Kick-off: robot bartender

A company that runs container bars at festivals wants a machine to fetch, fill and serve cups through long evenings. It is a six-axis robot arm on a floor track, with a cup gripper. The company operates the machines itself and pays for every repair. Its own fitters must therefore be able to replace wearing parts on site with hand tools.

What we need:
- 1,500 machines a year.
- Reach of 1.45 m from the upright first axis to the wrist centre. Payload of 6 kg at the tool face, gripper included.
- The arm turns half a turn to either side, to serve the counter and the taps behind it.
- At least 1.6 m of travel along the bar, and 1.0 m of it in 1.5 s.
- The track, with everything that moves along it on the floor, fits a strip 4.0 m by 1.0 m. The arm at full stretch stays under a 2.4 m ceiling.
- No more than 850 kg in all. Container floors are up to 8 mm out of level.
- A cup is set down within 1 mm of its mark.
- Drinks get spilled: IP54, and surfaces that wipe clean.
- The arm holds its position when power fails. With the motors off, a fitter can free one joint at a time.

What is given: the 0.4 litre reusable cup, 70 mm across where it is held; a tool face to ISO 9409-1-40-4-M6; and a separate cabinet that supplies the motor drives, 24 V and air at 6 bar.

Build cost should stay below 18,000 dollars without the cabinet.

We have machining, gear cutting, sheet metal, welding, painting and assembly in house. Outside we can call on foundries of every kind, forges, plastic and rubber moulders, press shops, heat treaters, composite makers and electronics assemblers.

**Design reasoning**

**What the load does to each joint**

With the arm level and stretched out, the cup's centre lies 700 + 600 + 65 + 105 = 1,470 mm from the shoulder axis. I estimate the lower arm at 20 kg, the elbow with its motors at 38 kg, and forearm and wrist at 12 kg. The shoulder then holds (20 × 0.35 + 38 × 0.7 + 12 × 1.1 + 6 × 1.47) × 9.81 = 546 N m. The elbow holds (12 × 0.4 + 6 × 0.77) × 9.81 = 92 N m, and the wrist 6 × 9.81 × 0.17 = 10 N m.

For forearm and wrist I use a design load of 780 N at the cup. That is the elbow's 600 N m peak over 770 mm, or 13 times the payload's weight.

**A low track under a low ceiling**

The foot stands 190 mm above the floor, and the shoulder 486.5 mm above that. Pointing straight up with a cup, the arm reaches 2.18 m.

The cable chain bends on a 164 mm radius, so its loop stands 400 mm above the floor. Under the carriage it would lift the foot to at least 424 mm and the cup to 2.42 m, which is too high. It therefore runs beside the track in a trough.

The bed is two box beams, 200 × 80 × 6 mm, on four sleepers. They weigh about 80 kg each. A solid plate 25 mm thick and 640 mm wide would weigh 412 kg and take the machine from 675 to about 925 kg. Rail and rack pads are milled after welding, so weld distortion doesn't reach the rails. M12 screws in the sleepers level the bed.

**Crossing the bar in time**

Covering 1.0 m in 1.5 s takes about 0.73 m/s. A 32 mm ball screw with 32 mm lead would need 1,370 rpm for that, but over 2 m, fixed at one end and supported at the other, it may only turn at about 1,060 rpm to stay clear of whipping. A rack has no such limit. A 750 W motor with a 10:1 gearbox drives a 60 mm pinion and gives 2,200 N at its peak. About 375 kg moves, so it accelerates at 5.9 m/s².

At full speed the carriage carries 166 J. The motor's rated push adds about 53 J while a buffer yields. Each buffer is rated at 350 J. When a striker touches, at least 141 mm of rail remains beyond the guide blocks, more than the buffer's 120 mm length.

**Gears we can afford to make**

Axes 1 to 3 could use bought precision reducers. The cost aim decides against them: we cut gears ourselves, and one three-stage train serves both axis 1 and axis 2, which makes 3,000 sets a year. A smaller train serves axis 3, and most of it serves axis 4 too.

| Axis | Motor | Ratio | Rated torque | Holding load |
|---|---|---|---|---|
| 1 | 1.5 kW | 141:1 | 680 N m | none |
| 2 | 1.5 kW | 141:1 | 680 N m | 546 N m |
| 3 | 750 W | 109:1 | 242 N m | 92 N m |
| 4 | 200 W | 54:1 | 31 N m | 10 N m |
| 5 | 200 W | 50:1 | 11 N m | 10 N m |
| 6 | 200 W | 50:1 | 11 N m | about 3 N m of seal drag |

Axis 1 works against inertia only. Its output, like those of axes 2 and 3, turns on a preloaded crossed roller bearing.

**Keeping the cup within a millimetre**

With 0.12 mm of play, the last mesh of axis 2 alone would give 0.12 / 143.75 × 1,470 = 1.2 mm at the cup. So its teeth are wedge-shaped, leaning 1.5° a flank, and a spring slides the pinion shaft in until both flanks bear. Nothing has to be set, and wear is taken up.

The two faster meshes keep their play. They leave 0.12 / 85 / 6.76 + 0.12 / 63 / 30.3 = 0.00027 rad, or 0.4 mm at the cup. The elbow adds 0.33 mm.

**A wrist without motors**

Two 1.4 kg motors in the wrist, 0.6 m further out than the elbow, would add 2 × 1.4 × 9.81 × 0.6 = 16 N m at elbow and shoulder and bring cables into the wettest place. They sit in the elbow instead. Belts, two concentric shafts and bevel gears carry their motion to flat strain wave reducers in the wrist. The price is more parts, so each cross shaft is built into a holder or a trunnion that comes out sideways for repair.

**Castings, bar and sheet**

Base and frame are sand-cast iron, which is cheap and stiff, and its weight matters least at the slow end of the arm. From the lower arm outward the cast housings are A356 aluminium. The lower arm is a cored box with 8 mm walls, and its inner wall thickens to 22 mm round the shoulder hub. It stands on one side only, which leaves the frame's other side free for cables and motor.

The forearm is ductile iron, since bearings and a seal run directly on it. The side cover, elbow cover and wrist covers need no sand cores, so they come from gravity dies, which 1,500 a year can pay for. Gears are case-hardened 16MnCr5; the final wheels of axes 1 to 3 start as forgings. Brackets, lids and deck are laser-cut, which needs no press tools.

**Half a turn each way**

A fixed stop would take its own width and the pin's out of the full circle. On axis 1 the pin under the drum pushes a slider 37 mm to either side, which ends the turn at ±184.6°. Axis 2 ends on replaceable polyurethane blocks.

**Cables, air and the turning gripper**

Power and signal cables run through the hollow axles, 62 mm wide at axes 1 and 2 and 42 mm at axis 3, and are tied on both sides of each joint. Resolvers with a battery-backed counting board keep the arm's position when the power is off.

Axis 6 turns ±400°, which would wind up the gripper's short air conduit. The gripper's adapter therefore turns in a ring with three O-rings, and the conduit follows only axes 4 and 5.

**Bought parts**

Motors with brakes and resolvers, bearings, seals, belts, strain wave units, rails, rack, chain, valve and gripper are bought. The motors are ordered with our pilots and shaft ends.

**Assembly and service**

The gear trains go into the frame first and their covers close them. Base, motors and lower arm follow. Elbow, forearm and wrist are built on a bench and screwed to the lower arm. Then come harness, covers and oil. Three M16 bolts hold the robot on the carriage.

Fitters reach the drive belts under the elbow cover and the wrist belts under two side covers. Sight glasses show the oil of axis 1, and a level plug that of axis 2.

**Check against the brief**

- Reach: met, 150 + 700 + 600 = 1,450 mm.
- Payload: met for holding at the tool face, 6 × 9.81 × 0.065 = 3.8 of axis 5's 11 N m. Not shown at the cup's centre: axis 5 has less than a tenth in hand there, before the tilting parts' own weight, which is to be added up. Full-speed moves with 6 kg are to be tested.
- Half a turn each way: met, ±180°.
- Travel: met, 1,780 mm. 1.0 m in 1.5 s: met by calculation, 1.0 / 0.94 + 0.94 / 5.9 = 1.22 s.
- Floor strip: met, 3.53 m with the chain at its far end, by 0.90 m.
- Ceiling: met, 2.20 m at the worst, with the wrist bent so that the cup's foot comes uppermost.
- Mass: met by estimate, 675 kg; to be weighed.
- Floor out of level by 8 mm: met, the screws have 9 mm.
- Cup within 1 mm: to be tested. Play in axes 2 and 3 takes about 0.73 mm; axis 1 adds 0.44 mm sideways. Bending and the other axes' play come on top, and are to be worked out before release.
- IP54: to be tested. Lip seals, O-rings, joint sealant and close-fitting grommets serve it. The stainless deck and smooth beam covers wipe clean. The open rack, chain and trough don't; covers for them aren't in the model yet.
- Holding without power: to be tested. Every axis has a spring-closed brake, and six buttons free those of the arm singly while the cabinet's key switch stands at service. Motor 2's must hold 546 / 141 = 3.9 N m, which its order has to state. A freed shoulder or elbow drops, so the arm must be propped first.
- Site repairs: to be tested on the first machine. The wheels on the fast and slow gear shafts are shrunk on, beyond hand tools, so complete shafts must be stocked as spares.
- Cup, tool face and supplies: met, with finger pads curved for 70 mm, four M6 on a 40 mm circle, and a valve for 24 V and air at 6 bar.
- 1,500 a year: not shown; the machine hours for 6,000 gear trains are needed.
- Cost: not costed; the parts list has to be priced against the 18,000 dollars. The shared gear trains, gravity dies and laser-cut sheet serve it.

**Weak spots, accepted or still open**

The conduit bends to an estimated 47 mm radius with axes 4 and 5 at their ends, so it is a wearing part. That stays open until its maker's smallest moving radius is known; if this is larger, the conduit's path must change. Gear flanks stay as hobbed and hardened, which costs some noise and the play above. The swivel's seals use part of axis 6's torque.

design.py (build123d, millimetres) builds the pieces and their assembly, and ends with product, the parts list, where each made piece names the folder of its shop programs. Its other words: bodies: what moves as one, the first standing still; joins: how the copies of a body hold; joints: a tree, each at 0 in the pose drawn; stops: copies that meet at the end of a range; couples: gears, screws, belts and cables; followers: pushed along until they touch; order: each copy with the way it comes from, and how far; show: about six seconds of the product at work; stands: false if it is held, hung or bolted down; mounted: what a wall, door or bench holds; pushed: stays until it is moved on; yearly: how many are made in a year; spec: the ratings, loads, sizes and flows of such a product; drives: what moves each axis; tools: tool points with their payload; harnesses: wires and cables with their ends, holds and runs, cut to length. Part 1 of 6:

FILE: design.py
"""Six-axis bartender arm of 1.45 m reach and 6 kg payload, with cup gripper and floor track.

Each link has its own coordinates: x forward, y to the left, z up, with the arm at its zero marks.
"""
from collections import defaultdict
from contextlib import contextmanager
from math import acos, atan2, cos, degrees, dist, pi, radians, sin, sqrt, tan
from typing import NamedTuple

from build123d import *


# ---- Axes
FOOT = 190  # top of the carriage over the floor
SHOULDER = (150, 486.5)  # axis 2: before axis 1, over the foot
LOWER_ARM, FOREARM, WRIST = 700, 600, 65
POSE = (60, 35, 17, -36, -58, 21)
RANGES = ((-180, 180), (-90, 150), (-245, 65), (-200, 200), (-115, 115), (-400, 400))
SPEEDS = (150, 160, 170, 320, 400, 460)

# ---- Shop practice
DRAFT, STOCK = 1.5, 3  # castings: degrees; metal left for machining
SHRINK_FIT, SEAT_FIT, SLIP_FIT = 0.04, 0.01, 0.08  # on the shaft: wheels and bearings over size, pilots under
MAIN_FIT, MINIATURE_FIT = 0.025, 0.005  # over size, under the large bearings and the miniature ones
HUB_FIT = 0.02  # a gear's bore on a bearing-size shaft is so much under size
SHIM = 0.5  # peeled to set the preload of taper rollers, the nip on an inner ring, or the mesh of a bevel gear
NIP = 0.04  # a crossed roller bearing is so much wider than its seat is deep
BACKLASH = 0.06  # each tooth of the rack drive and of the bevel gears is so much thinner
CLOSE_FIT = 0.02  # a pilot that centres a gear is so much under size
ANVIL_CAP = (12, 4)  # shuts a bore through which an anvil backs a shaft
DOWEL_SLOT = 1  # the second dowel of a gear cover or the neck stands in a slot, which is so much longer than wide
WEDGE, FLOAT = 1.5, 1.5  # last mesh of axes 1 to 4: degrees that each flank leans along the tooth, and the slow shaft's travel each way
THRUST_PAD = (14, 1.5)  # under the ball in a slow shaft's end
KEYSEAT_CORNER = 1.6
FLAT = 0.5  # depth of the flat that drives a pulley
ZERO_MARK = (2, 0.6)  # diameter, depth: one on each side of a joint, in line at 0
PITCH = {3: 0.5, 4: 0.7, 5: 0.8, 6: 1, 8: 1.25, 10: 1.5, 12: 1.75, 16: 2}
CLEARANCE = {3: 3.4, 4: 4.5, 5: 5.5, 6: 6.6, 8: 9, 10: 11, 12: 13.5, 16: 17.5}
HEAD = {3: 5.5, 4: 7, 5: 8.5, 6: 10, 8: 13, 10: 16, 12: 18, 16: 24}  # ISO 4762
SOCKET = {3: 2.5, 4: 3, 5: 4, 6: 5, 8: 6, 10: 8, 12: 10, 16: 14}
NUTS = {6: (10, 5.2), 12: (18, 10.8)}  # ISO 4032
WASHERS = {8: (8.4, 16, 1.6), 10: (10.5, 20, 2), 16: (17, 30, 3)}  # ISO 7089
SCREW_LENGTHS = (4, 5, 6, 8, 10, 12, 16, 20, 25, 30, 35, 40, 45, 50, 55, 60, 65, 70)
SET_SCREW, CLINCH_HOLE, END_WASHER = (3, 4), 4.2, 2.5  # ISO 4026; for an M3 press-in nut; ISO 7093
LUG = 1.5  # the ring terminal under an earth screw
DRILL_POINT = 140

# ---- Bearings and lip seals: bore, outside, width
BEARINGS = {"CRBH11020": (110, 160, 20), "CRBH8016": (80, 120, 16), "32911": (55, 80, 17), "32909": (45, 68, 15), "RNA4905": (30, 42, 17), "RNA4902": (20, 28, 13),
            "6916": (80, 110, 16), "6911": (55, 80, 13), "6810-2RS": (50, 65, 7), "6004-2RS": (20, 42, 12), "6902-2RS": (15, 28, 7), "6001": (12, 28, 8), "688-2Z": (8, 16, 5), "MR128-2RS": (8, 12, 3.5)}
NEEDLE_FIT, NEEDLE_PLAY = 0.03, 0.03  # a needle bearing is so tight in its seat, and has this play on its journal
KEY_FIT, CAP_FIT = 0.02, 0.25  # a key is so tight in its P9 keyseat, and a sealing cap's rubber skin in its bore
SEALS = {120: (120, 140, 10), 90: (90, 110, 8), 80: (80, 100, 8), 65: (65, 85, 8), 55: (55, 72, 8), 50: (50, 62, 7), 15: (15, 24, 5)}


def tapered(name):
    return name.startswith("3")


def crossed(name):
    return name.startswith("CRB")


def shimmed(name):
    """The depth of the seat that takes a bearing with its shim."""
    return BEARINGS[name][2] + SHIM * tapered(name)


class Teeth(NamedTuple):
    """The teeth of one gear along z, and how much thinner each is at its start and at its end."""
    module: float
    count: int
    start: float
    end: float
    thin_start: float
    thin_end: float


class Hub(NamedTuple):
    """A wheel's shrink fit, with a square-ended key to DIN 6885."""
    seat: float
    over: float
    key: tuple  # width, height, length
    sunk: float  # depth of the keyseat


class Stage(NamedTuple):
    """A spur gear pair; the wheel's faces lie so far inside the gear cover's joint."""
    module: float
    pinion: int
    wheel: int
    start: float
    end: float
    thin: float  # each tooth is so much thinner
    wedge: float = 0
    given: float = 0  # thickness that the pinion's teeth give to the wheel's, to leave room for the hob's tip

    def thinning(self, depth, pinion=False):
        """How much thinner a tooth is at a depth. A wedge pinion's teeth thicken inward and its wheel's outward."""
        more = 2 * tan(radians(self.wedge)) * (depth - (self.start + self.end) / 2) - self.given
        return self.thin + (-more if pinion else more)

    def wheel_teeth(self):
        return Teeth(self.module, self.wheel, self.start, self.end, self.thinning(self.start), self.thinning(self.end))

    def pinion_teeth(self, end):
        return Teeth(self.module, self.pinion, self.start - 1, end, self.thinning(self.start - 1, True), self.thinning(end, True))

    @property
    def centres(self):
        return self.module * (self.pinion + self.wheel) / 2

    @property
    def ratio(self):
        return self.wheel / self.pinion


class Kit(NamedTuple):
    """One size of three-stage gear train with its hollow axle. Depths count inward from the gear cover's joint."""
    final: Stage
    second: Stage
    first: Stage
    slow_bearing: str  # needles, on which the shaft floats
    plunger: tuple  # in the slow shaft's end: the ball, and the room for its spring under it
    slow_hub: Hub
    fast_bearing: str
    collar: float  # beside the fast shaft's bearings
    fast_hub: Hub
    motor_shaft: float
    motor_seat: float  # depth
    outer_bearing: str  # crossed rollers: it takes thrust and tilting moment
    inner_bearing: str  # floats, and steadies the axle's far end
    clamp_ring: tuple  # on the outer bearing: bore, outside, thickness, size of its screws
    track: float  # of the outer seal, on the sleeve that clamps the inner ring
    bore: float  # for the cables
    shoulder: float
    flange: float
    web: float  # depth at which the final wheel lies on the flange
    pilot: float
    wheel_bolts: tuple  # size, circle, number
    link_bolts: tuple
    pins: tuple  # lengths of the spring pins in both bolt circles, two in each and as thick as the screws

    def hub(self, stage):
        return self.slow_hub if stage == self.second else self.fast_hub

    def journal(self, carries):
        """The diameter and length of the journals of the shaft that carries a stage's wheel."""
        bore, _, wide = BEARINGS[self.slow_bearing if carries == self.second else self.fast_bearing]
        return bore + SEAT_FIT * (carries == self.first), wide

    def cover_journal(self, carries):
        """The diameter on the cover's side. The small fast shaft's is a push fit (js5), as the neck brings its bearing with it."""
        return BEARINGS[self.fast_bearing][0] if (self, carries) == (SMALL, SMALL.first) else self.journal(carries)[0]


# Axes 1 and 2 share the large kit (141:1), axes 3 and 4 the small one (109:1, 54:1)
# The last mesh has wedge-shaped teeth, and a spring slides the slow shaft into it until both flanks bear: it has no play, and nothing to set.
# The shaft's float takes up 0.11 of centre distance each way, for the run-out and growth of the hardened wheels, the bores, heat and wear.
# With 0.12 of play in the large fast meshes and 0.1 in the small ones, axes 1 and 2 keep 0.9 minutes of arc, axis 3 keeps 1.5 and axis 4 keeps 2.9.
# The second wheels' fits hold 370 and 150 N m at 0.05 over size, against peaks of 251 and 93; their keys alone would bear these at about 300 MPa.
LARGE = Kit(Stage(2.5, 17, 115, 3, 29, 0.005, WEDGE), Stage(2, 19, 85, 31, 47, 0.06), Stage(1.5, 18, 84, 49, 61, 0.06),
            "RNA4905", (10, 24), Hub(35, 0.06, (10, 8, 14), 5), "6004-2RS", 26, Hub(30, SHRINK_FIT, (8, 7, 8), 4), 14, 90,
            "CRBH11020", "6916", (152, 194, 6, 6), 120, 62, 122, 150, 19, 100, (8, 132, 12), (10, 88, 10), (20, 26))
SMALL = Kit(Stage(1.5, 18, 116, 2, 20, 0.005, WEDGE, 0.075), Stage(1.25, 18, 76, 22, 34, 0.05), Stage(1, 18, 72, 36, 46, 0.05),
            "RNA4902", (8, 18.5), Hub(22, 0.06, (6, 6, 10), 3.5), "6001", 15, Hub(17, SHRINK_FIT, (5, 5, 6), 3), 9, 60,
            "CRBH8016", "6911", (108, 148, 4, 5), 90, 42, 96, 102, 12, 66, (6, 88, 10), (8, 62, 8), (16, 24))
MESH_SPRINGS = {"Large": (LARGE, 1.8, 32), "Small": (SMALL, 1.4, 25.5), "Roll": (SMALL, 1, 27)}  # wire, free length: 160, 100 and 25 N, more than the wedge's thrust at rated torque
ROLL_STAGE = SMALL.final._replace(wheel=58)
SPIGOT = 3  # an axle's end lies so deep in its link


class Motor(NamedTuple):
    square: float
    length: float
    flange: float
    pilot: float
    circle: float
    screw: int
    shaft: tuple  # diameter, length
    sockets: tuple  # power and resolver, from the flange


# The motors are ordered with these pilots and shaft ends, as robot makers order them.
MAIN_MOTOR = Motor(105, 224, 12, 80, 120, 8, (LARGE.motor_shaft, 42), (122, 197))
ELBOW_MOTOR = Motor(80, 150, 8, 40, 90, 6, (SMALL.motor_shaft, 25), (28, 50))
WRIST_MOTOR = Motor(60, 110, 7, 40, 70, 5, (SMALL.motor_shaft, 30), (40, 62))
MOTOR_PILOT, PILOT_LEAD_IN, MOTOR_SOCKET, MOTOR_PLUG = 6, 1.5, 7, (40, 26)
MOTOR_SEAMS, MOTOR_SEAM = (24, 100), 1  # where the main motors' end shields meet the stator, from the flange
MAIN_SOCKETS = ((-46, 32, 63), (-14, 42, 57))  # across the motor: from, to, and out from its axis

# ---- Base
BASE_R, BASE_RIM, BASE_RING, BASE_WALL = 242, 60, 207, 9
BASE_TOP, BASE_HUB, BASE_HUB_UNDER = 126, 72, 104
BASE_SHELF, SHELF_BACK, RIM_END = 40, -232, -112
BOX_X, BOX_Y, BOX_TOP = (-406, -198), (-242, 142), 108  # connector box
LID, CONNECTOR_PLATE = 3, 4
FLOOR_PLATE, FLOOR_R, FLOOR_RECESS = 1.5, 196, 7
FOOT_BOLT_R, FOOT_BOLT_ANGLE = 218, 97
WINDOW_Y, WINDOW_Z = (-190, 90), (24, 86)
STOP_BLOCK_AT, STOP_BLOCK, STOP_BLOCK_CORNER = (-172, 186), (55, 55, 24), 8
STOP_PIN_R, STOP_PIN_SEAT, LIMIT_ANGLE = 150, 139, -60  # axis 1: its pin under the drum, and the pad for the stop block
SLIDER, SLIDER_CORNER, SLIDER_TRAVEL, SLIDER_TOP = (40, 24, 47), 6, 37, 137
STOP_ROD, STOP_ROD_Z, STOP_TOWER = (16, 140), 103, (50, 144, 118)
LID_SCREW_AT, LID_PLUG_AT, LID_HOLES = (-298, -165), (-330, -220), [(-237, -197), (-283, -228)]
BOARD_SEAT = 16
MEASURING_BOARD, MEASURING_BOARD_AT = (90, 150), (-300, -125)
BRAKE_BOARD, BRAKE_BOARD_AT = (90, 70), (-275, 84)
BOARD, BOARD_EDGE = 1.6, 5
BATTERY, BATTERY_AT = (28, 56, 54), (-236, -165)  # two C cells, one on the other

# ---- Frame
PARTING = -60  # y of the mould's joint
DRUM = [(122, PARTING, 50), (0, 0, 170), (-75, 42, 158), (-187, 105, 90), (-197, PARTING, 85), (-197, -85, 80), (0, -2, 168)]
DRUM_UNDER, DRUM_TOP, DRUM_EDGE, DRUM_STEP = 163, 244, 226, 211
RIM = 15  # of both gear rooms
MOTOR_1, MOTOR_2 = (-197, -75), (236, 243)
SHAFT_1_ANGLE, SHAFT_2_ANGLE = 147.5, 254
MOTOR_PAD, MOTOR_PAD_TOP, MOTOR_PAD_BLEND = [(-108, -140, 10), (-104, PARTING, 10), (-104, 54, 8), (-266, 54, 8), (-220, PARTING, 58), (-205, -88, 66)], 252, 4.5
CASE_R, CASE_LEFT, CASE_RIGHT = 165, -45, -118
CASE = [(*MOTOR_2, 77), (*SHOULDER, CASE_R), (-36, 470, -20), (-80, 343, 40), (-98, 236, 22), (146, 194, -20)]
LIFTING_LUG = [(120, 620, 30), (47, 645, 11), (30, 634, -5), (-24, 596, 29), (-22, 580, 28), (20, 500, 20)]
LIFTING_EYE, LIFTING_EYE_AT, LUG_Y = 46, (-15, 589), (-69, -49)
DUCT = [(160, 473, 89), (-65, 335, 35), (-88, 264, 12), (141, 264, 12), (178, 324, -25)]  # cable space
DUCT_FACE, DUCT_WALL, DUCT_BLEND, SIDE_COVER = 52, 8, 8, 12
DUCT_SCREWS = [(220, 524), (101, 526), (21, 450), (-60, 374), (-90, 264), (57, 262), (143, 266), (144, 333), (213, 410)]
COVER_BOSSES, COVER_BOSS = [(217, 495), (112, 491), (163, 404)], (24, 7)
COVER_THREAD, COVER_INNER_BOSS = 10, 20  # the bosses' holes are blind, and end in bosses inside the cover
CAP_AT, CAP = (0, 293), (66, 20)
SIGHT_GLASS_AT, SIGHT_GLASS_Y = (-10, 188), 204  # under the oil: it shows the oil's state
LEVEL_GLASS_AT, LEVEL_GLASS_Y = (-197, 217), -167  # sets the level, in the teeth of the topmost gears
TOOLING_HOLES = {"motor pad": ((-155, 7), 253), "drum": ((-181, 182), 231)}  # place, height
FILLER_AT, DRAIN_AT = (-231, 26), (-190, 166)
GEAR_COVER, COVER_BOSS_WALL, COVER_BOSS_FLOOR = 8, 14, 6
OIL_HOLES = [(236, 208), (255, 440), (120, 598)]  # gear room 2: drain, level and filler; the main bearing's rollers dip 14 under the level
DRUM_SCREWS = [(162, 0), (138, 86), (84, 139), (30, 163), (-67, 192), (-162, 188), (-250, 158), (-271, 50), (-273, -70), (-215, -155), (-110, -160), (0, -162), (105, -124)]
CASE_SCREWS = [(307, 486), (261, 598), (150, 644), (39, 598), (-7, 490), (-58, 410), (-112, 330), (-100, 223), (20, 222), (140, 222), (236, 174), (305, 250), (306, 370)]
GROMMET, GROMMET_AT, GROMMET_X = 25, (8, 292), (-101.2, 154.2)  # both end walls of the cable space
GROMMET_RIBS = (-2, 2.6)  # diameters of root and crest, over the hole's
GROMMET_LANES = {"motor": (4, 8.6), "resolver": (-6, 4.4)}  # a hole for each lead: height over the grommet's middle, diameter of the lead
# The arm's stop pin sinks about 20 into a buffer on gear cover 2: 30 kN for the 330 J of full speed, payload, rotor and rated torque.
ARM_BUFFER, ARM_BUFFER_PLATE, ARM_BUFFER_SCREWS, ARM_BUFFER_Y = (64, 25, 45), 3, 46, -141.5  # wide, high, long
OVERRUN, BUFFER_AIM = 1.5, 3  # degrees: from the end of the range to the buffer, and on to the middle of its stroke
BUTTRESS, BUTTRESS_BLEND = (88, 100), 4  # behind each buffer: wide, long

# ---- Lower arm
ARM = [(0, 0, 100), (222, 122, -150), (136, 610, -90), (0, LOWER_ARM, 72), (-136, 610, -90), (-222, 122, -150)]
ARM_IN, ARM_PARTING, ARM_OUT, ARM_WALL = -158, -172, -236, 8
ARM_HUBS = {0: -155, LOWER_ARM: -140}  # z of each hub: y of its face
ARM_FLANGES, HATCHES = {0: 22, LOWER_ARM: 17}, {0: 110, LOWER_ARM: 80}
ARM_ROOT, ARM_CROWN, ARM_ROOT_BLEND = 22, 3200, 7  # the inner wall is so thick at the shoulder hub, and runs out along the arm on this radius
ARM_PLUG, ARM_PLUG_AT, ARM_PLUG_RIM = 65, (0, 350), (5, 2)
ARM_PADS = [(-28, 515), (28, 515), (-40, 200), (40, 200)]
DAMPERS, DAMPER, DAMPER_STUD = [(-56, 174), (0, 612)], (26, 18), (16, 24)
ARM_RAIL = (540, 590)  # raised strip on the front edge
ARM_WINDOW, ARM_WINDOW_BEAD, ARM_COVER = [(0, 230, 25), (0, 480, 18)], (17, 4), (14, 3)  # the bead inside it: wide, high; its cover: overlap, wall
ARM_COVER_SCREWS = [(0, 198), (0, 505), (-28.5, 355), (28.5, 355)]
ARM_POSTS, ARM_EARTH = [(0, 240), (0, 300)], (0, 270)

# ---- Elbow
ELBOW_FRONT, ELBOW_HALF, ELBOW_REAR, ELBOW_CORNER = 142, 109, 172, (-125, 22)
ELBOW_RIGHT, ELBOW_PARTING, ELBOW_FLOOR, ELBOW_WALL = -85, -74, -54, 7
ELBOW_LEFT, ELBOW_HOOD, ELBOW_LEDGE, ELBOW_SKIN = 95, 118, 46, 4
SEAM_AT, SEAM_ANGLE = 24, 24  # the cover's joint crosses axis 3 at this y, slanting in plan
SEAM_SCREWS = [(141, -88), (141, 20), (141, 88), (12, -101), (12, 101), (-126, -100), (-126, 100)]
HOOD_X, HOOD_Z, PANEL_X, PANEL_HALF = -42, (-84, 22), (-24, 134), 91
ELBOW_RIBS, ELBOW_RIB = {96: 39, -62: -26}, (26, 4)  # on the underside, x: y of its end; width, height
ELBOW_EARTH, ELBOW_EARTH_SEAT = (-125, 35), -44
GEAR_3_JOINT, GEAR_3_RIM = -110, 11
MOTOR_3, SHAFT_3_ANGLE = (-92, -37), 144.5
ELBOW_OIL_HOLES = [MOTOR_3, (-52, 88)]
GEAR_4_JOINT, MOTOR_4, SHAFT_4_ANGLE = 164, (48, 0), 245
WHEEL_4_GAP, WHEEL_4_END_GAP = 1, FLOAT + 0.5  # milled round the second wheel of axis 4, and beside it for its float
NECK_SCREWS, NECK_DOWELS = [(-68, -94), (46, -95), (66, 68), (-68, 68)], [(68, -76), (-72, 48)]
NECK_FLANGE, NECK_R, NECK_STEP, NECK_END = 10, (79, 70), 202, 314
TUBE, NECK_RIB, NECK_RIB_END, NECK_RIBS = 100, 15, 292, (-45, 200)
PLATE_X, PLATE, PLATE_FOOT, PLATE_HALF = 67, 4, 34, 94  # carries motors 5 and 6
DRIVE_BELT, BELT_ANGLE = (3, 32, 75, 9), 99  # HTD: pitch, teeth of the pulleys, teeth of the belt, width
BELT_5_X, BELT_6_X = 88, 75
BRACKET_SCREWS = [(35, 71), (96, 71), (66, 18)]
USER_CAP_AT, USER_AIR_AT, USER_SOCKET_AT = (-36, 78), (-72, 84), (-106, 70)  # on the cover's ledge

# ---- Forearm and wrist; the wrist's sizes count from its centre
WRIST_JOINT, WRIST_R, FLARE = -120, 55, (436, 452)
FOREARM_BORE, FOREARM_MOUTH, FOREARM_WALL = 24, 80, 6
ROLL_BOLTS = (5, 35, 6)
OUTER_SHAFT, OUTER_SHAFT_BORE, INNER_SHAFT = 15, 10, 8
WRIST_SCREWS, WRIST_FLANGE = [(y, z) for y in (-20, 20) for z in (-42, 42)], 12
CHEEK_R, CHEEK, FORK, FORK_BACK, WRIST_SIDE, WRIST_CAP = 47, 49, 32, -54, 63, 40
CROSS, BEVEL_ROOM = -84, 66  # x of the cross shafts
WRIST_BELT, WRIST_PULLEY_Y = (2, 30, 115, 6), 50
IDLER_SCREW, IDLER_Y, IDLER_THROW, IDLER_SWING, IDLER_FLATS = (-58, 9.2), 51, 1.6, 10, 9  # presses on the back of each wrist belt, from an eccentric hub
CARTRIDGE, CARTRIDGE_START, CARTRIDGE_NOSE = 42, 30, 34  # the holder of a cross shaft's bearings: its bore in the fork lets the large bevel gear pass
CARTRIDGE_EARS, CARTRIDGE_EAR, CARTRIDGE_FLANGE = 49, 4, (42, 45)
LARGE_BEVEL, SMALL_BEVEL = (1.5, 26, 6, 19, 30), (1.25, 18, 5, 13, 20)  # module, teeth, face, hub, apex to hub's end
CHEEK_SCREWS = [(-48, -26), (-48, 26), (-110, 0)]
WRIST_RIB = (7, -88)  # from the round cap of each cover backward: width, end
TILT_R, TILT_HALF, TILT_FRONT = 44, 31, 29.5
TRUNNION, TRUNNION_START, TRUNNION_CIRCLE, TRUNNION_SETTING = 32, 22, 40, 0.3  # its pilot, its screws, and how far its shim may move it each way
BEND_UNIT = (80, 73, 66, 50, 22)  # strain wave unit of axis 5: case, its bolt circle and pilot, output, its bolt circle
TURN_UNIT = (62, 55, 40, 46, 38)  # that of axis 6
WRIST_RATIO = 50
FLANGE, FLANGE_THICK, FLANGE_CIRCLE, FLANGE_RECESS = 50, 10, 40, 25  # ISO 9409-1-40-4-M6

# ---- Gripper and its dress
ADAPTER = 26
# The air reaches the gripper through a swivel on its adapter, so that axis 6 does not wind up the short conduit
SWIVEL, SWIVEL_BORE, SWIVEL_THICK, SWIVEL_PLAY = 64, 56, 16, 0.1
SWIVEL_LUG, SWIVEL_PORT_ANGLE = (54, 54, 6), 40  # reach, width and corner of the lug on its far side
SWIVEL_POST, SWIVEL_POSTS = (6, 45), [(-27.5, -21), (-27.5, 21)]  # they hold it to the tilt body, between the fork's cheeks
SWIVEL_SEAL, PORT_SEAL, SEAL_SQUEEZE = (53, 1.5), (4, 1), 0.2  # O-rings; the swivel's are greased, and take about 3 N m
GROOVE, GROOVE_PITCH, AIR_DUCT, CROSS_DUCT, AIR_DUCT_AT = 2, 3, 3, 1.6, 21  # five grooves take seals and air in turn
GRIPPER, GRIPPER_CORNER, JAW, JAW_Y, STROKE = (25, 92, 48), 6, (16, 14, 26), 34, 10
SQUEEZE = 2  # the stroke that each jaw has left when its pads meet the cup
CUP, CUP_FOOT, CUP_AT, CUP_Z = 70, 56, 105, (-108, 40)
FINGER, FINGER_HIGH, FINGER_RISE, FINGER_PLATE = 5, 60, 6, 4
FINGER_HEEL, FINGER_TIP = (71, 87), 48  # x of the seat for its plate; degrees round the cup from the tool's axis
FINGER_WINDOW = ((100, 116), (-19, -2))  # x, z
FINGER_PAD, PAD_ARC, PAD_ANGLES = 2, 18, (60, 120)  # two upright strips on each finger centre the cup
CLAMP_BRACKET, CLAMP_AT, CLAMP_SLOPE, CLAMP_SKEW = 4, (40, 27), 35, 20  # thickness; x and z of the conduit holder on it; degrees by which the conduit dips and turns inward there
CONDUIT, GLAND, HOLDER_HIGH = 27, 32, 26
GLAND_BEND, GLAND_SOCKET, GLAND_TURN = (45, 18), 20, 225  # angle and radius of its bend; it points behind the neck
HOSE_CLIP, HOSE_CLIP_AT = (4.6, 5), 36  # bore and height of its eye; its place along the underside of the swivel's lug
VALVE_BOX, VALVE_BOX_AT, VALVE_LID, BOX_SHEET = (140, 100, 66), (70, 48, 138), 14, 1.5
BRACKET_X, BRACKET_LOW, BRACKET = (14, 110), -2, 4

# ---- Track
BED_Y, TRACK_Y = (-950, 2330), (-855, 2145)  # beams, rails
SLEEPER, SLEEPER_X, SLEEPERS = (120, 20), (-520, 380), 4
BEAM, BEAM_X, END_BEAM, END_BEAM_LONG = (200, 80, 6), 220, (80, 60, 4), 456
PAD_X, PAD_BAR, PAD = {-1: (-229, -199), 1: (160, 230)}, 25, 21  # flat bars on the beams: thickness as welded, and as milled
BEAM_COVER, BEAM_COVER_CORNER, BEAM_COVER_EDGE, BEAM_COVER_LEG = 3, 10, 231, 243  # wall, outer radius; x of its inner edge, and of the leg that stands on the beam
BEAM_COVER_SCREWS, BEAM_COVER_SCREW_Z, BEAM_COVER_LOW = 4, 82, 74
DECK, DECK_X, DECK_PANELS, DECK_PITCH, DECK_ROWS = 1.5, (-191, 152), 3, 207, 5  # each panel takes so many rows of screws
DECK_WASHER = (6.6, 22, 2)  # ISO 7094
LEVELLING_SCREW = (12, 40)
BUFFER, BUFFER_STUD, BUFFER_Z = (80, 120), (12, 20), 149  # stops the carriage from full speed: 220 J with payload, rotor and rated push
STOP_POST = (80, 25, 80)  # on each end beam, behind its buffer
STRIKER, STRIKER_PITCH = (120, 40, 58), 40  # under each end of the carriage and flush with it; together they meet the buffer's whole face
RAIL, RAIL_SEAT, RAIL_X, RAIL_PITCH = (28, 26), 14, 214, 80  # size 30 profile rail
BLOCK, BLOCK_Y, BLOCK_HOLES = (60, 98, 45), (-470, 330), 40
CARRIAGE_X, CARRIAGE_Y, CARRIAGE = (-250, 250), (-530, 520), 24
CARRIAGE_POSTS = [(-238, -516), (-192, 232), (60, 320)]  # the floor cables are tied to these
HOME_AT, HOME_GAP, HOME_CAM, HOME_CAM_Y = (171, 240), 2, (20, 40), (35, 115)  # the switch sees the cam over the last 70 of the travel
RACK, RACK_START, RACK_TEETH, RACK_MODULE, TRACK_PINION = 29, 150, 212, 3, 20
TRACK_DRIVE_AT, TRACK_SHAFT = (125, 440), 25
TRACK_MOTOR = Motor(100, 240, 12, 70, 120, 8, (TRACK_SHAFT, 68), (55, 95))
CHAIN_X, CHAIN, CHAIN_PITCH, CHAIN_R = -400, (116, 50), 75, 164
CHAIN_END, CHAIN_BEND, CHAIN_ANCHOR, CHAIN_CLAMP = 55, 1595, -170, 40
CHAIN_LANES = {"power": (-434.5, 19), "air": (-420.5, 4), "signal": (-410.5, 11), "user": (-397, 11), "home": (-386.5, 5), "resolver": (-377, 9), "motor": (-363, 14)}  # x, diameter
CABLE_GRIP = 0.4  # the chain's clamps and the motor grommets are bored so much smaller than a cable, and so much larger than the hose
TROUGH, TROUGH_Y = (130, 40, 2), (-200, 2420)  # cold-rolled channel
CHAIN_ARM, CHAIN_ARM_FOOT, CHAIN_ARM_TOE, CHAIN_ARM_RIB = 6, (400, 510), -220, 50  # thickness; y and inner x of its foot; depth of the web beside the chain


# ======== Outlines, pads and machined features

def polar(r, angle, about=(0, 0)):
    return about[0] + r * cos(radians(angle)), about[1] + r * sin(radians(angle))


def ring(circle, count, start=0, about=(0, 0)):
    return [polar(circle / 2, start + 360 * k / count, about) for k in range(count)]


def grid(wide, long, about=(0, 0)):
    return [(about[0] + i * wide / 2, about[1] + k * long / 2) for i in (-1, 1) for k in (-1, 1)]


def oblong(u, v, r):
    """The corners of a rectangle from u[0] to u[1] and v[0] to v[1]."""
    return [(u[1] - r, v[0] + r, r), (u[1] - r, v[1] - r, r), (u[0] + r, v[1] - r, r), (u[0] + r, v[0] + r, r)]


def grown(corners, by):
    return [(u, v, r + by) for u, v, r in corners]


def sign(value):
    return 1 if value > 0 else -1


def level(axis, height):
    """The plane at a height along "X" (it counts y, z), "Y" (x, z), "Z" (x, y), or over a slanted plane."""
    if isinstance(axis, Plane):
        return axis.offset(height)
    return {"X": Plane.YZ, "Y": Plane.XZ, "Z": Plane.XY}[axis].offset(-height if axis == "Y" else height)


def spot(axis, at, height):
    return level(axis, height).from_local_coords((*at, 0))


def along(axis):
    return spot(axis, (0, 0), 1) - spot(axis, (0, 0), 0)


def facing(axis, at, height, way=1):
    """A place on that plane, with z along the axis or against it."""
    return Plane(spot(axis, at, height), level(axis, 0).x_dir, along(axis) * way).location


def arcs(corners):
    """A band drawn anticlockwise round circles (u, v, r), hollow where r is negative: each circle with the start and sweep of its arc."""
    if len(corners) == 1:
        return [(*corners[0], 0, 360)]
    normals = [degrees(atan2(b[1] - a[1], b[0] - a[0]) - acos((a[2] - b[2]) / dist(a[:2], b[:2]))) for a, b in zip(corners, corners[1:] + corners[:1])]
    return [(u, v, r, normals[k - 1], sign(r) * ((sign(r) * (normals[k] - normals[k - 1])) % 360)) for k, (u, v, r) in enumerate(corners)]


def outline(corners):
    bends = [[polar(r, start + sweep * part, (u, v)) for part in (0, 0.5, 1)] for u, v, r, start, sweep in arcs(corners)]
    with BuildSketch() as sketch:
        if len(corners) == 1:
            with Locations(corners[0][:2]):
                Circle(corners[0][2])
        else:
            with BuildLine():
                for k, bend in enumerate(bends):
                    Line(bends[k - 1][2], bend[0])
                    ThreePointArc(*bend)
            make_face()
    return sketch.sketch


def prism(axis, corners, start, end):
    with BuildPart() as body:
        extrude(level(axis, start) * outline(corners), end - start, dir=along(axis))
    return body.part


def pad(axis, corners, start, end, edge=0, back=None, back_edge=0, draft=DRAFT):
    """A cast pad, full size at start and drafted toward its end, whose edge is rounded; with back, toward that side too."""
    heights = [start, end] if back is None else [back, start, end]
    with BuildPart() as body:
        loft([level(axis, h) * outline(grown(corners, -abs(h - start) * tan(radians(draft)))) for h in heights], ruled=True)
        for index, radius in ((-1, edge), (0, back_edge)):
            if radius:
                fillet(body.faces().sort_by(Axis((0, 0, 0), along(axis) * (end - start)))[index].edges(), radius)
    return body.part


def chamfered(profile):
    """The (r, z) corners of a turned profile given as (d, z) or (d, z, chamfer)."""
    points, out = [Vector(p[0] / 2, p[1]) for p in profile], []
    for k, (given, point) in enumerate(zip(profile, points)):
        neighbours = points[k - 1], points[(k + 1) % len(points)]
        out += [point + (n - point).normalized() * given[2] for n in neighbours] if len(given) > 2 else [point]
    return [(p.X, p.Y) for p in out]


def half_section(profile, radius=0):
    with BuildSketch(Plane.XZ) as sketch:
        with BuildLine():
            Polyline(*chamfered(profile), close=True)
        make_face()
        if radius:
            fillet(sketch.vertices().filter_by(lambda v: v.X > 0 and abs(v.Y - profile[0][1]) > 1e-6), radius)
    return sketch.sketch


def turned(profile, radius=0):
    with BuildPart() as body:
        revolve(half_section(profile, radius), Axis.Z)
    return body.part


def sleeve(bore, outside, start, end, edge=0.3):
    return [(bore, start, edge), (outside, start, edge), (outside, end, edge), (bore, end, edge)]


class Holes(NamedTuple):
    """Holes from the height top to the height floor: "drill", "tap", "ream", "spot" (milled, flat floor), "seat" (finished, with a lead-in)
    or "flare" (the 30 degree lead-in at a seat's far end)."""
    axis: object
    at: list
    d: float
    top: float
    floor: float
    kind: str = "drill"
    fine: float = 0  # the pitch of a fine thread

    def pitch(self):
        return self.fine or PITCH[self.d]

    def places(self):
        return [facing(self.axis, at, self.top, sign(self.top - self.floor)) for at in self.at]

    def drilled(self):
        """The drill's diameter and the depth of its full diameter."""
        depth = abs(self.top - self.floor)
        if self.kind == "tap":
            return round(self.d - self.pitch() + 0.01, 1), depth + 2.5 * self.pitch()
        return (self.d - 0.2, depth + 1) if self.kind == "ream" else (self.d, depth)

    def cutters(self):
        depth, (drill, deep) = abs(self.top - self.floor), self.drilled()
        if self.kind == "flare":
            return [place * turned([(0, 0), (self.d, 0), (self.d + 2 * depth * tan(radians(30)), -depth), (0, -depth)]) for place in self.places()]
        mouth = [(self.d + 1.2, 0), (self.d, -0.6)] if self.kind == "seat" else [(self.d, 0)]
        pilot = [(drill, -depth), (drill, -deep)] if drill < self.d else []
        point = 0 if self.kind in ("seat", "spot") else drill / 2 / tan(radians(DRILL_POINT / 2))
        shape = turned([(0, 0), *mouth, (self.d, -depth), *pilot, (0, -deep - point)])
        return [place * shape for place in self.places()]


class Pocket(NamedTuple):
    """All within an outline is milled away from the height top to the height floor, but for an island."""
    axis: object
    corners: list
    top: float
    floor: float
    island: list = None

    def cutters(self):
        whole = prism(self.axis, self.corners, self.top, self.floor)
        return [whole - prism(self.axis, self.island, self.top, self.floor) if self.island else whole]


class Slot(Pocket):
    """A short slot whose flanks are finished to fit a dowel."""


def machine(cuts):
    """Takes the named features out of the part that is being built."""
    for cut in cuts.values():
        add(cut.cutters(), mode=Mode.SUBTRACT)


def zero_mark(axis, at, height):
    """It is drilled toward the middle of its link."""
    return Holes(axis, [at], ZERO_MARK[0], height, height - sign(height) * ZERO_MARK[1])


def pin_places(bolts, about=(0, 0), way=1):
    """Two, between the screws of a bolt circle; way is -1 for the same places seen from the other side."""
    return ring(bolts[1], 2, way * 180 / bolts[2], about)


def mesh_point(a, reach_a, b, reach_b):
    """The shaft that meshes with both a and b, to the left of the line from a to b."""
    span = dist(a, b)
    return polar(reach_a, degrees(atan2(b[1] - a[1], b[0] - a[0]) + acos((reach_a ** 2 + span ** 2 - reach_b ** 2) / (2 * reach_a * span))), a)


class Train:
    """A kit laid out in its gear case: the axis, the slow and the fast shaft, and the motor."""

    def __init__(self, kit, axis, joint, way, centre, angle, motor, left):
        self.kit, self.axis, self.joint, self.way, self.centre, self.motor = kit, axis, joint, way, centre, motor
        self.slow = polar(kit.final.centres, angle, centre)
        ends = (self.slow, kit.second.centres), (motor, kit.first.centres)
        self.fast = mesh_point(*ends[not left], *ends[left])

    def shafts(self):
        """Each shaft's name, place and bearing, and the stage whose wheel it carries."""
        return ("fast", self.fast, self.kit.fast_bearing, self.kit.first), ("slow", self.slow, self.kit.slow_bearing, self.kit.second)

    def h(self, depth):
        return self.joint + self.way * depth

    def holes(self, at, d, top, floor, kind="seat"):
        return Holes(self.axis, at, d, self.h(top), self.h(floor), kind)

    def boss(self, at, r, start, end, edge=0):
        return pad(self.axis, [(*at, r)], self.h(start), self.h(end), edge)


def stack(kit):
    """Depths at which the axle's outer seal, outer bearing, inner bearing and inner seal begin."""
    outer, ceiling = -BEARINGS[kit.outer_bearing][2], kit.first.end + 2
    return outer - 4 - SEALS[kit.track][2], outer, ceiling - BEARINGS[kit.inner_bearing][2], ceiling + 2


TRAIN_1 = Train(LARGE, "Z", DRUM_UNDER, 1, (0, 0), SHAFT_1_ANGLE, MOTOR_1, False)
TRAIN_2 = Train(LARGE, "Y", CASE_RIGHT, 1, SHOULDER, SHAFT_2_ANGLE, MOTOR_2, True)
TRAIN_3 = Train(SMALL, "Y", GEAR_3_JOINT, 1, (0, 0), SHAFT_3_ANGLE, MOTOR_3, False)
TRAIN_4 = Train(SMALL._replace(final=ROLL_STAGE), "X", GEAR_4_JOINT, -1, (0, 0), SHAFT_4_ANGLE, MOTOR_4, False)
SEAM = Plane((0, SEAM_AT, 0), (*polar(1, SEAM_ANGLE), 0), (*polar(1, SEAM_ANGLE - 90), 0))  # heights count into the housing


def end_room(shaft, size):
    """The diameter and depth of the relief behind a shaft's bearing; its floor ends the slow shaft's float."""
    return BEARINGS[size][1] - 6, FLOAT if shaft == "slow" else 1


def shaft_seats(train, name):
    """The blind seats of both shafts in a gear case."""
    kit, cuts = train.kit, {}
    cuts[f"{name} slow boss face"] = train.holes([train.slow], BEARINGS[kit.slow_bearing][1] + 26, kit.second.end, kit.second.end + 2, "spot")
    for shaft, at, size, stage in train.shafts():
        (_, d, wide), (relief, deep) = BEARINGS[size], end_room(shaft, size)
        floor = stage.end + 2 + wide
        cuts[f"{name} {shaft} seat"] = train.holes([at], d, stage.end + 2, floor)
        cuts[f"{name} {shaft} relief"] = train.holes([at], relief, floor, floor + deep, "spot")
        if shaft == "slow":
            cuts[f"{name} thrust pad seat"] = train.holes([at], THRUST_PAD[0], floor + deep, floor + deep + THRUST_PAD[1])
    return cuts


def pinion_room(kit):
    """How far the cover and its needle bearing are sunk under the slow pinion, which then clears them at the end of its float."""
    return max(0, FLOAT + 0.2 - (kit.final.start - 1))


def cover_seats(train):
    """The blind seats of both shafts in a gear cover."""
    cuts = {}
    for shaft, at, size, _ in train.shafts():
        (_, d, wide), (relief, deep) = BEARINGS[size], end_room(shaft, size)
        sunk = pinion_room(train.kit) if shaft == "slow" else 0
        if sunk:
            cuts["pinion room"] = train.holes([at], d + 4, 0, -sunk, "spot")
        cuts[f"{shaft} seat"] = train.holes([at], d, -sunk, -sunk - wide)
        cuts[f"{shaft} relief"] = train.holes([at], relief, -sunk - wide, -wide - deep, "spot")
    return cuts


def axle_seats(train, name):
    """The seats of an axle's inner bearing, with room to float, and of its seal."""
    bore, d, wide = BEARINGS[train.kit.inner_bearing]
    _, _, bearing, seal = stack(train.kit)
    seal_end = seal + SEALS[bore][2]
    return {f"{name} bearing seat": train.holes([train.centre], d, bearing, bearing + wide + 1),
            f"{name} seal seat": train.holes([train.centre], SEALS[bore][1], bearing + wide + 1, seal_end),
            f"{name} axle hole": train.holes([train.centre], bore + 6, seal_end, seal_end + 10, "spot")}


def motor_pilot(train, number, motor, past):
    """The bore for a motor's pilot, with the lead-in for its O-ring on the motor's side."""
    seat = train.kit.motor_seat
    return {f"motor {number} pilot": train.holes([train.motor], motor.pilot, train.kit.first.end + 2, seat + past),
            f"motor {number} lead-in": train.holes([train.motor], motor.pilot, seat - PILOT_LEAD_IN, seat + 0.3, "flare")}


def motor_screws(train, motor):
    return ring(motor.circle, 4, 45, train.motor)


# ======== Base

FOOT_BOLTS = ring(2 * FOOT_BOLT_R, 3, FOOT_BOLT_ANGLE)
LID_SCREWS = [(x, y) for x in (BOX_X[0] + 12, BOX_X[1] - 12) for y in (BOX_Y[0] + 14, -100, 28, BOX_Y[1] - 14)]
FLOOR_SCREWS = ring(2 * FLOOR_R - 20, 6, 30)
PLATE_SCREWS = [(y, z) for y in (WINDOW_Y[0] - 9, WINDOW_Y[1] + 9) for z in (WINDOW_Z[0] + 4, WINDOW_Z[1] - 4)]
BOARD_SCREWS = [at for size, centre in ((MEASURING_BOARD, MEASURING_BOARD_AT), (BRAKE_BOARD, BRAKE_BOARD_AT))
                for at in grid(size[0] - 2 * BOARD_EDGE, size[1] - 2 * BOARD_EDGE, centre)]
BATTERY_SCREWS = [(BATTERY_AT[0], BATTERY_AT[1] + side * (BATTERY[1] / 2 + 5)) for side in (-1, 1)]
BASE_POST, EARTH_AT = (-250, 0), (-350, 100)
LIMIT_AT, LIMIT_SEAT = polar(STOP_PIN_R, LIMIT_ANGLE), SLIDER_TOP - STOP_BLOCK[2]
SLOT_END = SLIDER_TRAVEL + SLIDER[1] / 2
STOP_SEAT = oblong((STOP_BLOCK_AT[0] - 34, STOP_BLOCK_AT[0] + 32), (STOP_BLOCK_AT[1] - 32, STOP_BLOCK_AT[1] + 34), 11)

BASE_CUTS = {
    "foot": Pocket("Z", oblong((BOX_X[0] - 60, BASE_R + 60), (-BASE_R - 60, BASE_R + 60), 40), -STOCK, 0),
    "floor plate seat": Pocket("Z", [(0, 0, FLOOR_R)], -STOCK, FLOOR_RECESS),
    "floor screws": Holes("Z", FLOOR_SCREWS, 5, FLOOR_RECESS, FLOOR_RECESS + 10, "tap"),
    "hub underside": Holes("Z", [(0, 0)], 112, BASE_HUB_UNDER - STOCK, BASE_HUB_UNDER, "spot"),
    "hub face": Pocket("Z", [(0, 0, BASE_HUB + 50)], BASE_TOP + STOCK, BASE_TOP),
    "axle pilot": Holes("Z", [(0, 0)], BEARINGS[LARGE.outer_bearing][0] - 2, BASE_TOP, BASE_TOP - SPIGOT, "seat"),
    "cable hole": Holes("Z", [(0, 0)], LARGE.bore + 4, BASE_TOP - SPIGOT, BASE_HUB_UNDER - 1, "seat"),
    "axle screws": Holes("Z", ring(*LARGE.link_bolts[1:]), CLEARANCE[10], BASE_TOP - SPIGOT, BASE_HUB_UNDER - 1),
    "axle pins": Holes("Z", pin_places(LARGE.link_bolts), LARGE.link_bolts[0], BASE_TOP - SPIGOT, BASE_HUB_UNDER - 1),
    "slider slot": Pocket("Z", oblong((STOP_PIN_R - SLIDER[0] / 2 - 0.5, STOP_PIN_R + SLIDER[0]), (-SLOT_END, SLOT_END), 5.2), STOP_TOWER[2], SLIDER_TOP - SLIDER[2] - 0.5),
    "stop rod": Holes("Y", [(STOP_PIN_R, STOP_ROD_Z)], STOP_ROD[0], STOP_TOWER[1] / 2 + 1, -STOP_TOWER[1] / 2 - 2, "ream"),
    "limit pad": Holes("Z", [LIMIT_AT], 60, LIMIT_SEAT + STOCK, LIMIT_SEAT, "spot"),
    "limit screw": Holes("Z", [LIMIT_AT], 12, LIMIT_SEAT, LIMIT_SEAT - 20, "tap"),
    "zero mark": zero_mark("X", (0, 82), STOP_PIN_R + STOP_TOWER[0] / 2 - 0.6),
    "lid face": Pocket("Z", grown(oblong(BOX_X, BOX_Y, 10), 45), BOX_TOP + STOCK, BOX_TOP),
    "lid screws": Holes("Z", LID_SCREWS, 6, BOX_TOP, BOX_TOP - 12, "tap"),
    "bolt faces": Holes("Z", FOOT_BOLTS, 34, BASE_RIM + 2, BASE_RIM - 14, "spot"),
    "bolt holes": Holes("Z", FOOT_BOLTS, CLEARANCE[16], BASE_RIM - 14, -1),
    "equipment holes": Holes("Z", [polar(FOOT_BOLT_R + 4, FOOT_BOLT_ANGLE + turn) for turn in (-19, 14)], 8, BASE_RIM, BASE_RIM - 9, "tap"),
    "stop seat": Pocket("Z", STOP_SEAT, BASE_RIM + 1, BASE_SHELF - 2),
    "stop screw": Holes("Z", [STOP_BLOCK_AT], 12, BASE_SHELF - 2, BASE_SHELF - 22, "tap"),
    "board seats": Holes("Z", BOARD_SCREWS + BATTERY_SCREWS + [BASE_POST, EARTH_AT], 24, BOARD_SEAT + STOCK, BOARD_SEAT, "spot"),
    "board screws": Holes("Z", BOARD_SCREWS + BATTERY_SCREWS, 3, BOARD_SEAT, BOARD_SEAT - 8, "tap"),
    "post and earth": Holes("Z", [BASE_POST, EARTH_AT], 6, BOARD_SEAT, BOARD_SEAT - 10, "tap"),
    "plate screws": Holes("X", PLATE_SCREWS, 6, BOX_X[0] + CONNECTOR_PLATE, BOX_X[0] + 18, "tap"),
}


def base_skin():
    with BuildPart() as base:
        revolve(half_section([(0, -STOCK), (2 * BASE_R, -STOCK), (2 * BASE_R - 4, BASE_RIM), (2 * BASE_RING, BASE_RIM), (2 * BASE_RING - 16, BASE_RIM - 7),
                              (300, 76), (220, 118), (2 * BASE_HUB + 4, 120), (2 * BASE_HUB, BASE_TOP + STOCK), (0, BASE_TOP + STOCK)], 4), Axis.Z)
        add(pad("Z", oblong((SHELF_BACK, 20), (1 - BASE_R, BASE_R - 1), 30), -STOCK, BASE_SHELF, 4))
        for side in (-1, 1):  # the rim runs on straight toward the rear
            add(pad("Z", [(-10, side * 226, 14), (RIM_END + 8, side * 232, 8), (RIM_END + 8, side * 194, 8)][::side], -STOCK, BASE_RIM - 0.5, 4))
        add(pad("Z", oblong(BOX_X, BOX_Y, 12), -STOCK, BOX_TOP + STOCK))
        add(pad("Z", [(-122, 138, 11), (-150, 130, 11)], BASE_SHELF, 78, 6))  # backs the stop block
        long, wide, top = STOP_TOWER
        add(pad("Z", oblong((STOP_PIN_R - long / 2, STOP_PIN_R + long / 2), (-wide / 2, wide / 2), 10), BASE_RIM - 4, top, 3))
        add(pad("Z", [(*LIMIT_AT, 22)], BASE_RIM, LIMIT_SEAT + STOCK))
    return base.part


def base_room():
    """The core: under the dome, and in the connector box; its prints stand out below and above."""
    inside, mouth = 2 * (BASE_R - BASE_WALL), 2 * FLOOR_R - 38
    with BuildPart() as room:
        revolve(half_section([(0, -30), (mouth - 2, -30), (mouth, -STOCK), (mouth, 14), (inside, 14), (inside - 2, 44), (2 * BASE_RING - 18, 44), (290, 68), (214, 109),
                              (2 * BASE_HUB + 4, 111), (2 * BASE_HUB, BASE_HUB_UNDER - STOCK), (0, BASE_HUB_UNDER - STOCK)]), Axis.Z)
        add([prism("Z", [(*at, 21)], -STOCK, BASE_RIM) for at in FOOT_BOLTS], mode=Mode.SUBTRACT)
        add(prism("Z", grown(STOP_SEAT, BASE_WALL), -STOCK, BASE_RIM), mode=Mode.SUBTRACT)  # the wall goes round the stop block's seat
        for angle in range(30, 360, 60):  # ribs
            with BuildSketch(Plane.XZ.rotated((0, 0, angle))):
                Polygon((BASE_HUB - 8, BASE_HUB_UNDER), (FLOOR_R + 4, 24), (BASE_R, 24), (BASE_R, BASE_TOP), (BASE_HUB - 8, BASE_TOP), align=None)
            extrude(amount=4, both=True, mode=Mode.SUBTRACT)
        box = oblong((BOX_X[0] + 10, BOX_X[1] - 10), (BOX_Y[0] + 10, BOX_Y[1] - 10), 12)
        add(pad("Z", box, BASE_WALL, BOX_TOP + 30) - [prism("Z", [(*at, 10)], 0, BOX_TOP + STOCK) for at in LID_SCREWS])
        add(prism("Z", oblong((BOX_X[1] - 30, BOX_X[1] + 10), (-124, 124), 4), 16, 42))  # the way from the box to the dome
        window = prism("X", oblong(WINDOW_Y, WINDOW_Z, 11), BOX_X[0], BOX_X[0] + 24)
        seat = prism("X", oblong((WINDOW_Y[0] - 24, WINDOW_Y[1] + 24), (WINDOW_Z[0] - 12, WINDOW_Z[1] + 11), 11), BOX_X[0], BOX_X[0] + CONNECTOR_PLATE)
        add((window + seat) & pad("Z", oblong(BOX_X, BOX_Y, 12), -STOCK, BOX_TOP + STOCK))
        for places, r in ((BOARD_SCREWS + BATTERY_SCREWS, 4.5), ([BASE_POST, EARTH_AT], 8)):
            add([pad("Z", [(*at, r)], BASE_WALL - 1, BOARD_SEAT + STOCK, draft=5) for at in places], mode=Mode.SUBTRACT)
    return room.part


def make_base():
    with BuildPart() as base:
        add(base_skin())
        add(base_room(), mode=Mode.SUBTRACT)
        machine(BASE_CUTS)
    return base.part


# ======== Frame: the gear cases of axes 1 and 2, and the cable space

DUCT_FLOOR = TRAIN_2.h(stack(LARGE)[3] + 14)
DUCT_POSTS, DUCT_EARTH = [(22, 345), (70, 410)], (105, 368)
CLAMPING_HOLES = [(-85, -159), (-40, -160), (35, -158), (72, -145)]
DRUM_DOWELS, CASE_DOWELS = [(156, 44), (-272, -10)], [(307, 428), (-112, 280)]
FRAME_CUTS = {
    "cover 1 face": Pocket("Z", grown(DRUM, 45), DRUM_UNDER - 6, DRUM_UNDER),
    **axle_seats(TRAIN_1, "axis 1"), **shaft_seats(TRAIN_1, "axis 1"),
    **motor_pilot(TRAIN_1, 1, MAIN_MOTOR, 7),
    "cover 1 screws": TRAIN_1.holes(DRUM_SCREWS, 8, 0, 15, "tap"),
    "clamping holes": Holes("Z", CLAMPING_HOLES, 6, DRUM_UNDER - 6, DRUM_STEP + 3),
    "cover 1 dowels": TRAIN_1.holes(DRUM_DOWELS, 8, 0, 12, "ream"),
    "cover 2 face": Pocket("Y", [(*MOTOR_2, 92), (*SHOULDER, CASE_R + 12), (-85, 350, 40), (-99.5, DRUM_STEP + 26, 25.5), (132, DRUM_STEP - 4, -5)], CASE_RIGHT - STOCK, CASE_RIGHT),
    **axle_seats(TRAIN_2, "axis 2"), **shaft_seats(TRAIN_2, "axis 2"),
    **motor_pilot(TRAIN_2, 2, MAIN_MOTOR, 4),
    "cover 2 screws": TRAIN_2.holes(CASE_SCREWS, 8, 0, 15, "tap"),
    "cover 2 dowels": TRAIN_2.holes(CASE_DOWELS, 8, 0, 12, "ream"),
    "motor 1 face": Pocket("Z", [(*MOTOR_1, 76)], TRAIN_1.h(LARGE.motor_seat + 7), TRAIN_1.h(LARGE.motor_seat)),
    "motor 1 screws": TRAIN_1.holes(motor_screws(TRAIN_1, MAIN_MOTOR), 8, LARGE.motor_seat, LARGE.motor_seat - 16, "tap"),
    "filler face": Holes("Z", [FILLER_AT], 32, MOTOR_PAD_TOP + 1, MOTOR_PAD_TOP - 6, "spot"),
    "filler": Holes("Z", [FILLER_AT], 16, MOTOR_PAD_TOP - 6, TRAIN_1.h(LARGE.first.end - 2), "tap", 1.5),
    "side cover face": Pocket("Y", oblong((-140, 300), (DRUM_TOP + 7, 610), 11), DUCT_FACE + STOCK, DUCT_FACE),
    "side cover screws": Holes("Y", DUCT_SCREWS, 6, DUCT_FACE, DUCT_FACE - 13, "tap"),
    "motor 2 face": Pocket("Y", oblong(*((c - 62, c + 76) for c in MOTOR_2), 11), TRAIN_2.h(LARGE.motor_seat + STOCK), TRAIN_2.h(LARGE.motor_seat)),
    "motor 2 screws": TRAIN_2.holes(motor_screws(TRAIN_2, MAIN_MOTOR), 8, LARGE.motor_seat, LARGE.motor_seat - 16, "tap"),
    "post faces": Holes("Y", [*DUCT_POSTS, DUCT_EARTH], 24, DUCT_FLOOR + 10, DUCT_FLOOR + 6, "spot"),
    "posts": Holes("Y", DUCT_POSTS, 6, DUCT_FLOOR + 6, DUCT_FLOOR - 4, "tap"),
    "earth screw": Holes("Y", [DUCT_EARTH], 6, DUCT_FLOOR + 6, DUCT_FLOOR - 4, "tap"),
    "level glass face": Holes("Y", [LEVEL_GLASS_AT], 44, LEVEL_GLASS_Y - STOCK, LEVEL_GLASS_Y, "spot"),
    "level glass": Holes("Y", [LEVEL_GLASS_AT], 16, LEVEL_GLASS_Y, LEVEL_GLASS_Y + 22, "tap", 1.5),
    **{f"tooling hole in the {name}": Holes("Z", [at], 5, top, top - 6) for name, (at, top) in TOOLING_HOLES.items()},
    "zero mark": zero_mark("X", (0, DRUM_UNDER + 8), 170.2),
    "sight glass face": Holes("Y", [SIGHT_GLASS_AT], 44, SIGHT_GLASS_Y + STOCK, SIGHT_GLASS_Y, "spot"),
    "sight glass": Holes("Y", [SIGHT_GLASS_AT], 16, SIGHT_GLASS_Y, SIGHT_GLASS_Y - 32, "tap", 1.5),
    "front grommet": Holes("X", [GROMMET_AT], GROMMET, 156, 138),
    "rear grommet": Holes("X", [GROMMET_AT], GROMMET, -103, -85),
}


def roof(top, bottom, crowned=False):
    """What lies under a ridge or crown and over a keel; the first falls and the second rises away from the mould's joint."""
    reach = 270
    slope = reach * tan(radians(1.1))
    ridge = [(PARTING + side * reach, top - abs(side) * (DRUM_TOP - DRUM_EDGE if crowned else slope)) for side in (-1, 0, 1)]
    keel = [(PARTING + side * reach, bottom + abs(side) * slope) for side in (-1, 0, 1)]
    with BuildPart() as shape:
        with BuildSketch(Plane.YZ):
            with BuildLine():
                (ThreePointArc if crowned else Polyline)(*ridge)
                Polyline(ridge[0], *keel, ridge[2])
            make_face()
        extrude(amount=400, both=True)
    return shape.part


def duct_skin():
    """The walls of the cable space, blended into the gear case."""
    walls = grown([*DUCT[:2], (-88, 226, 12), (141, 226, 12), DUCT[4]], 2.5)
    with BuildPart() as duct:
        add(pad("Y", walls, PARTING, DUCT_FACE + STOCK))
        add(prism("Y", grown(walls, DUCT_BLEND + 0.5), PARTING, CASE_LEFT))
        foot = duct.faces().filter_by(Axis.Y).sort_by(Axis.Y)[1]
        fillet(foot.inner_wires()[0].edges(), DUCT_BLEND)
    return duct.part


def motor_pad():
    """It is crowned like the drum, and blended into the drum's top on the left."""
    plinth = pad("Z", MOTOR_PAD, DRUM_STEP, MOTOR_PAD_TOP + 5) & roof(MOTOR_PAD_TOP + 1, 0, crowned=True)
    plinth = plinth.fillet(4, plinth.faces().sort_by(Axis.Z)[-1].edges())
    with BuildPart() as blend:
        add(prism("Z", grown(MOTOR_PAD, 2 * MOTOR_PAD_BLEND), DRUM_STEP - 1, MOTOR_PAD_TOP) & roof(DRUM_TOP, 0, crowned=True))
        add(plinth)
        foot, = (wire for face in blend.faces() for wire in face.inner_wires())
        fillet(foot.edges(), MOTOR_PAD_BLEND)
        add(prism("Z", grown(DRUM, -10.5), DRUM_EDGE, MOTOR_PAD_TOP), mode=Mode.INTERSECT)
        split(bisect_by=Plane.XZ.offset(-20), keep=Keep.BOTTOM)
    return plinth + blend.part


def frame_skin():
    with BuildPart() as frame:
        add(prism("Z", DRUM, DRUM_UNDER - 20, DRUM_TOP + 10))
        add(roof(DRUM_TOP, DRUM_UNDER - 5.9, crowned=True), mode=Mode.INTERSECT)
        fillet(frame.faces().sort_by(Axis.Z)[-1].edges(), 10)
        add(motor_pad())
        add(pad("Y", oblong((-128, 300), (DRUM_STEP - 2, 300), 14), -200, PARTING - 20), mode=Mode.SUBTRACT)  # room for gear cover 2
        add(prism("Z", oblong((MOTOR_1[0] - 56, MOTOR_1[0] + 56), (MOTOR_1[1] - 56, MOTOR_1[1] + 56), 14), DRUM_STEP, 270) & roof(TRAIN_1.h(LARGE.motor_seat + 5), 0))
        add(pad("Y", oblong((-104, 160), (DRUM_STEP - 8, DRUM_STEP + 15), 5), PARTING, CASE_RIGHT + 1) & prism("Z", grown(DRUM, -1), DRUM_UNDER, DRUM_TOP))
        add(pad("Y", CASE, PARTING, CASE_LEFT, 8, back=CASE_RIGHT - STOCK, draft=1))
        add(pad("Y", LIFTING_LUG, PARTING, LUG_Y[1], 3, back=LUG_Y[0], back_edge=3))
        add(pad("Y", [(*LIFTING_EYE_AT, LIFTING_EYE / 2)], PARTING, CASE_LEFT, back=LUG_Y[0] - 1, draft=-5), mode=Mode.SUBTRACT)
        add(pad("Y", [(*MOTOR_2, 74)], PARTING, TRAIN_2.h(LARGE.motor_seat + STOCK)))
        add(pad("Y", [(*TRAIN_2.fast, 31)], PARTING, TRAIN_2.h(LARGE.motor_seat - 3), 4))
        add(duct_skin())
        add(pad("Y", [(*LEVEL_GLASS_AT, 19)], -150, LEVEL_GLASS_Y - STOCK))
        add(pad("Y", [(*SIGHT_GLASS_AT, 19)], 170, SIGHT_GLASS_Y + STOCK))
    return frame.part


def drum_room():
    """The core of gear room 1."""
    train, ceiling = TRAIN_1, TRAIN_1.h(LARGE.first.end + 2)
    inside = grown(DRUM, -RIM)
    with BuildPart() as room:
        add(prism("Z", inside, DRUM_UNDER - 50, ceiling))
        add(roof(300, DRUM_UNDER - 40), mode=Mode.INTERSECT)
        add(prism("Z", oblong((-134, 300), (-300, -36), 10), DRUM_STEP - 9, DRUM_TOP), mode=Mode.SUBTRACT)
        add(train.boss(train.centre, 60, 0, stack(LARGE)[2]))
        add(prism("Z", oblong((-400, 300), (100, 300), 10), train.h(LARGE.second.end + 7), DRUM_TOP), mode=Mode.SUBTRACT)
        add(train.boss(train.centre, 67, LARGE.motor_seat, stack(LARGE)[2]), mode=Mode.SUBTRACT)
        add(train.boss(train.slow, 31, LARGE.motor_seat, LARGE.second.end), mode=Mode.SUBTRACT)
    return room.part


def case_room():
    """The core of gear room 2."""
    train = TRAIN_2
    with BuildPart() as room:
        add(pad("Y", grown(CASE, -RIM), CASE_RIGHT - STOCK, train.h(LARGE.first.end + 2), 4, back=CASE_RIGHT - 30, draft=1))
        add(prism("Z", [(0, 0, 68)], DRUM_STEP, DRUM_TOP + 2), mode=Mode.SUBTRACT)
        add(train.boss(train.centre, 67, LARGE.motor_seat, stack(LARGE)[2]), mode=Mode.SUBTRACT)
        add(train.boss(train.slow, 31, LARGE.motor_seat, LARGE.second.end), mode=Mode.SUBTRACT)
    return room.part


def duct_room():
    """The core of the cable space, with the cored holes of both axles."""
    with BuildPart() as room:
        add(pad("Y", grown(DUCT, -DUCT_WALL), DUCT_FACE + STOCK, DUCT_FLOOR, back=DUCT_FACE + 30, draft=1))
        add([pad("Y", [(*at, 9)], DUCT_FACE + 31, DUCT_FLOOR - 1, draft=-1) for at in DUCT_SCREWS], mode=Mode.SUBTRACT)
        add([pad("Y", [(*at, 10)], DUCT_FLOOR - 1, DUCT_FLOOR + 9) for at in (*DUCT_POSTS, DUCT_EARTH)], mode=Mode.SUBTRACT)
        add(prism("Z", [(0, 0, 36)], TRAIN_1.h(stack(LARGE)[2]), DRUM_TOP + 30))
        add(prism("Y", [(*SHOULDER, 36)], TRAIN_2.h(stack(LARGE)[2]), DUCT_FLOOR + 1))
    return room.part


def make_frame():
    with BuildPart() as frame:
        add(frame_skin())
        for room in (drum_room(), case_room(), duct_room()):
            add(room, mode=Mode.SUBTRACT)
        machine(FRAME_CUTS)
    return frame.part


def ring_screws(kit, about=(0, 0)):
    return ring(BEARINGS[kit.outer_bearing][1] + COVER_BOSS_WALL, 12, 0, about)


def boss_radius(kit):
    return BEARINGS[kit.outer_bearing][1] / 2 + COVER_BOSS_WALL


def dowel_seats(train, dowels, d, top, floor):
    """The dowel next to the fast shaft places the cover; the other stands in a slot that points at it, and only keeps the cover from turning."""
    near, far = sorted(dowels, key=lambda at: dist(at, train.fast))
    toward = degrees(atan2(near[1] - far[1], near[0] - far[0]))
    return {"dowel hole": Holes(train.axis, [near], d, top, floor, "ream"), "dowel slot": Slot(train.axis, [(*end, d / 2) for end in ring(DOWEL_SLOT, 2, toward, far)], top, floor)}
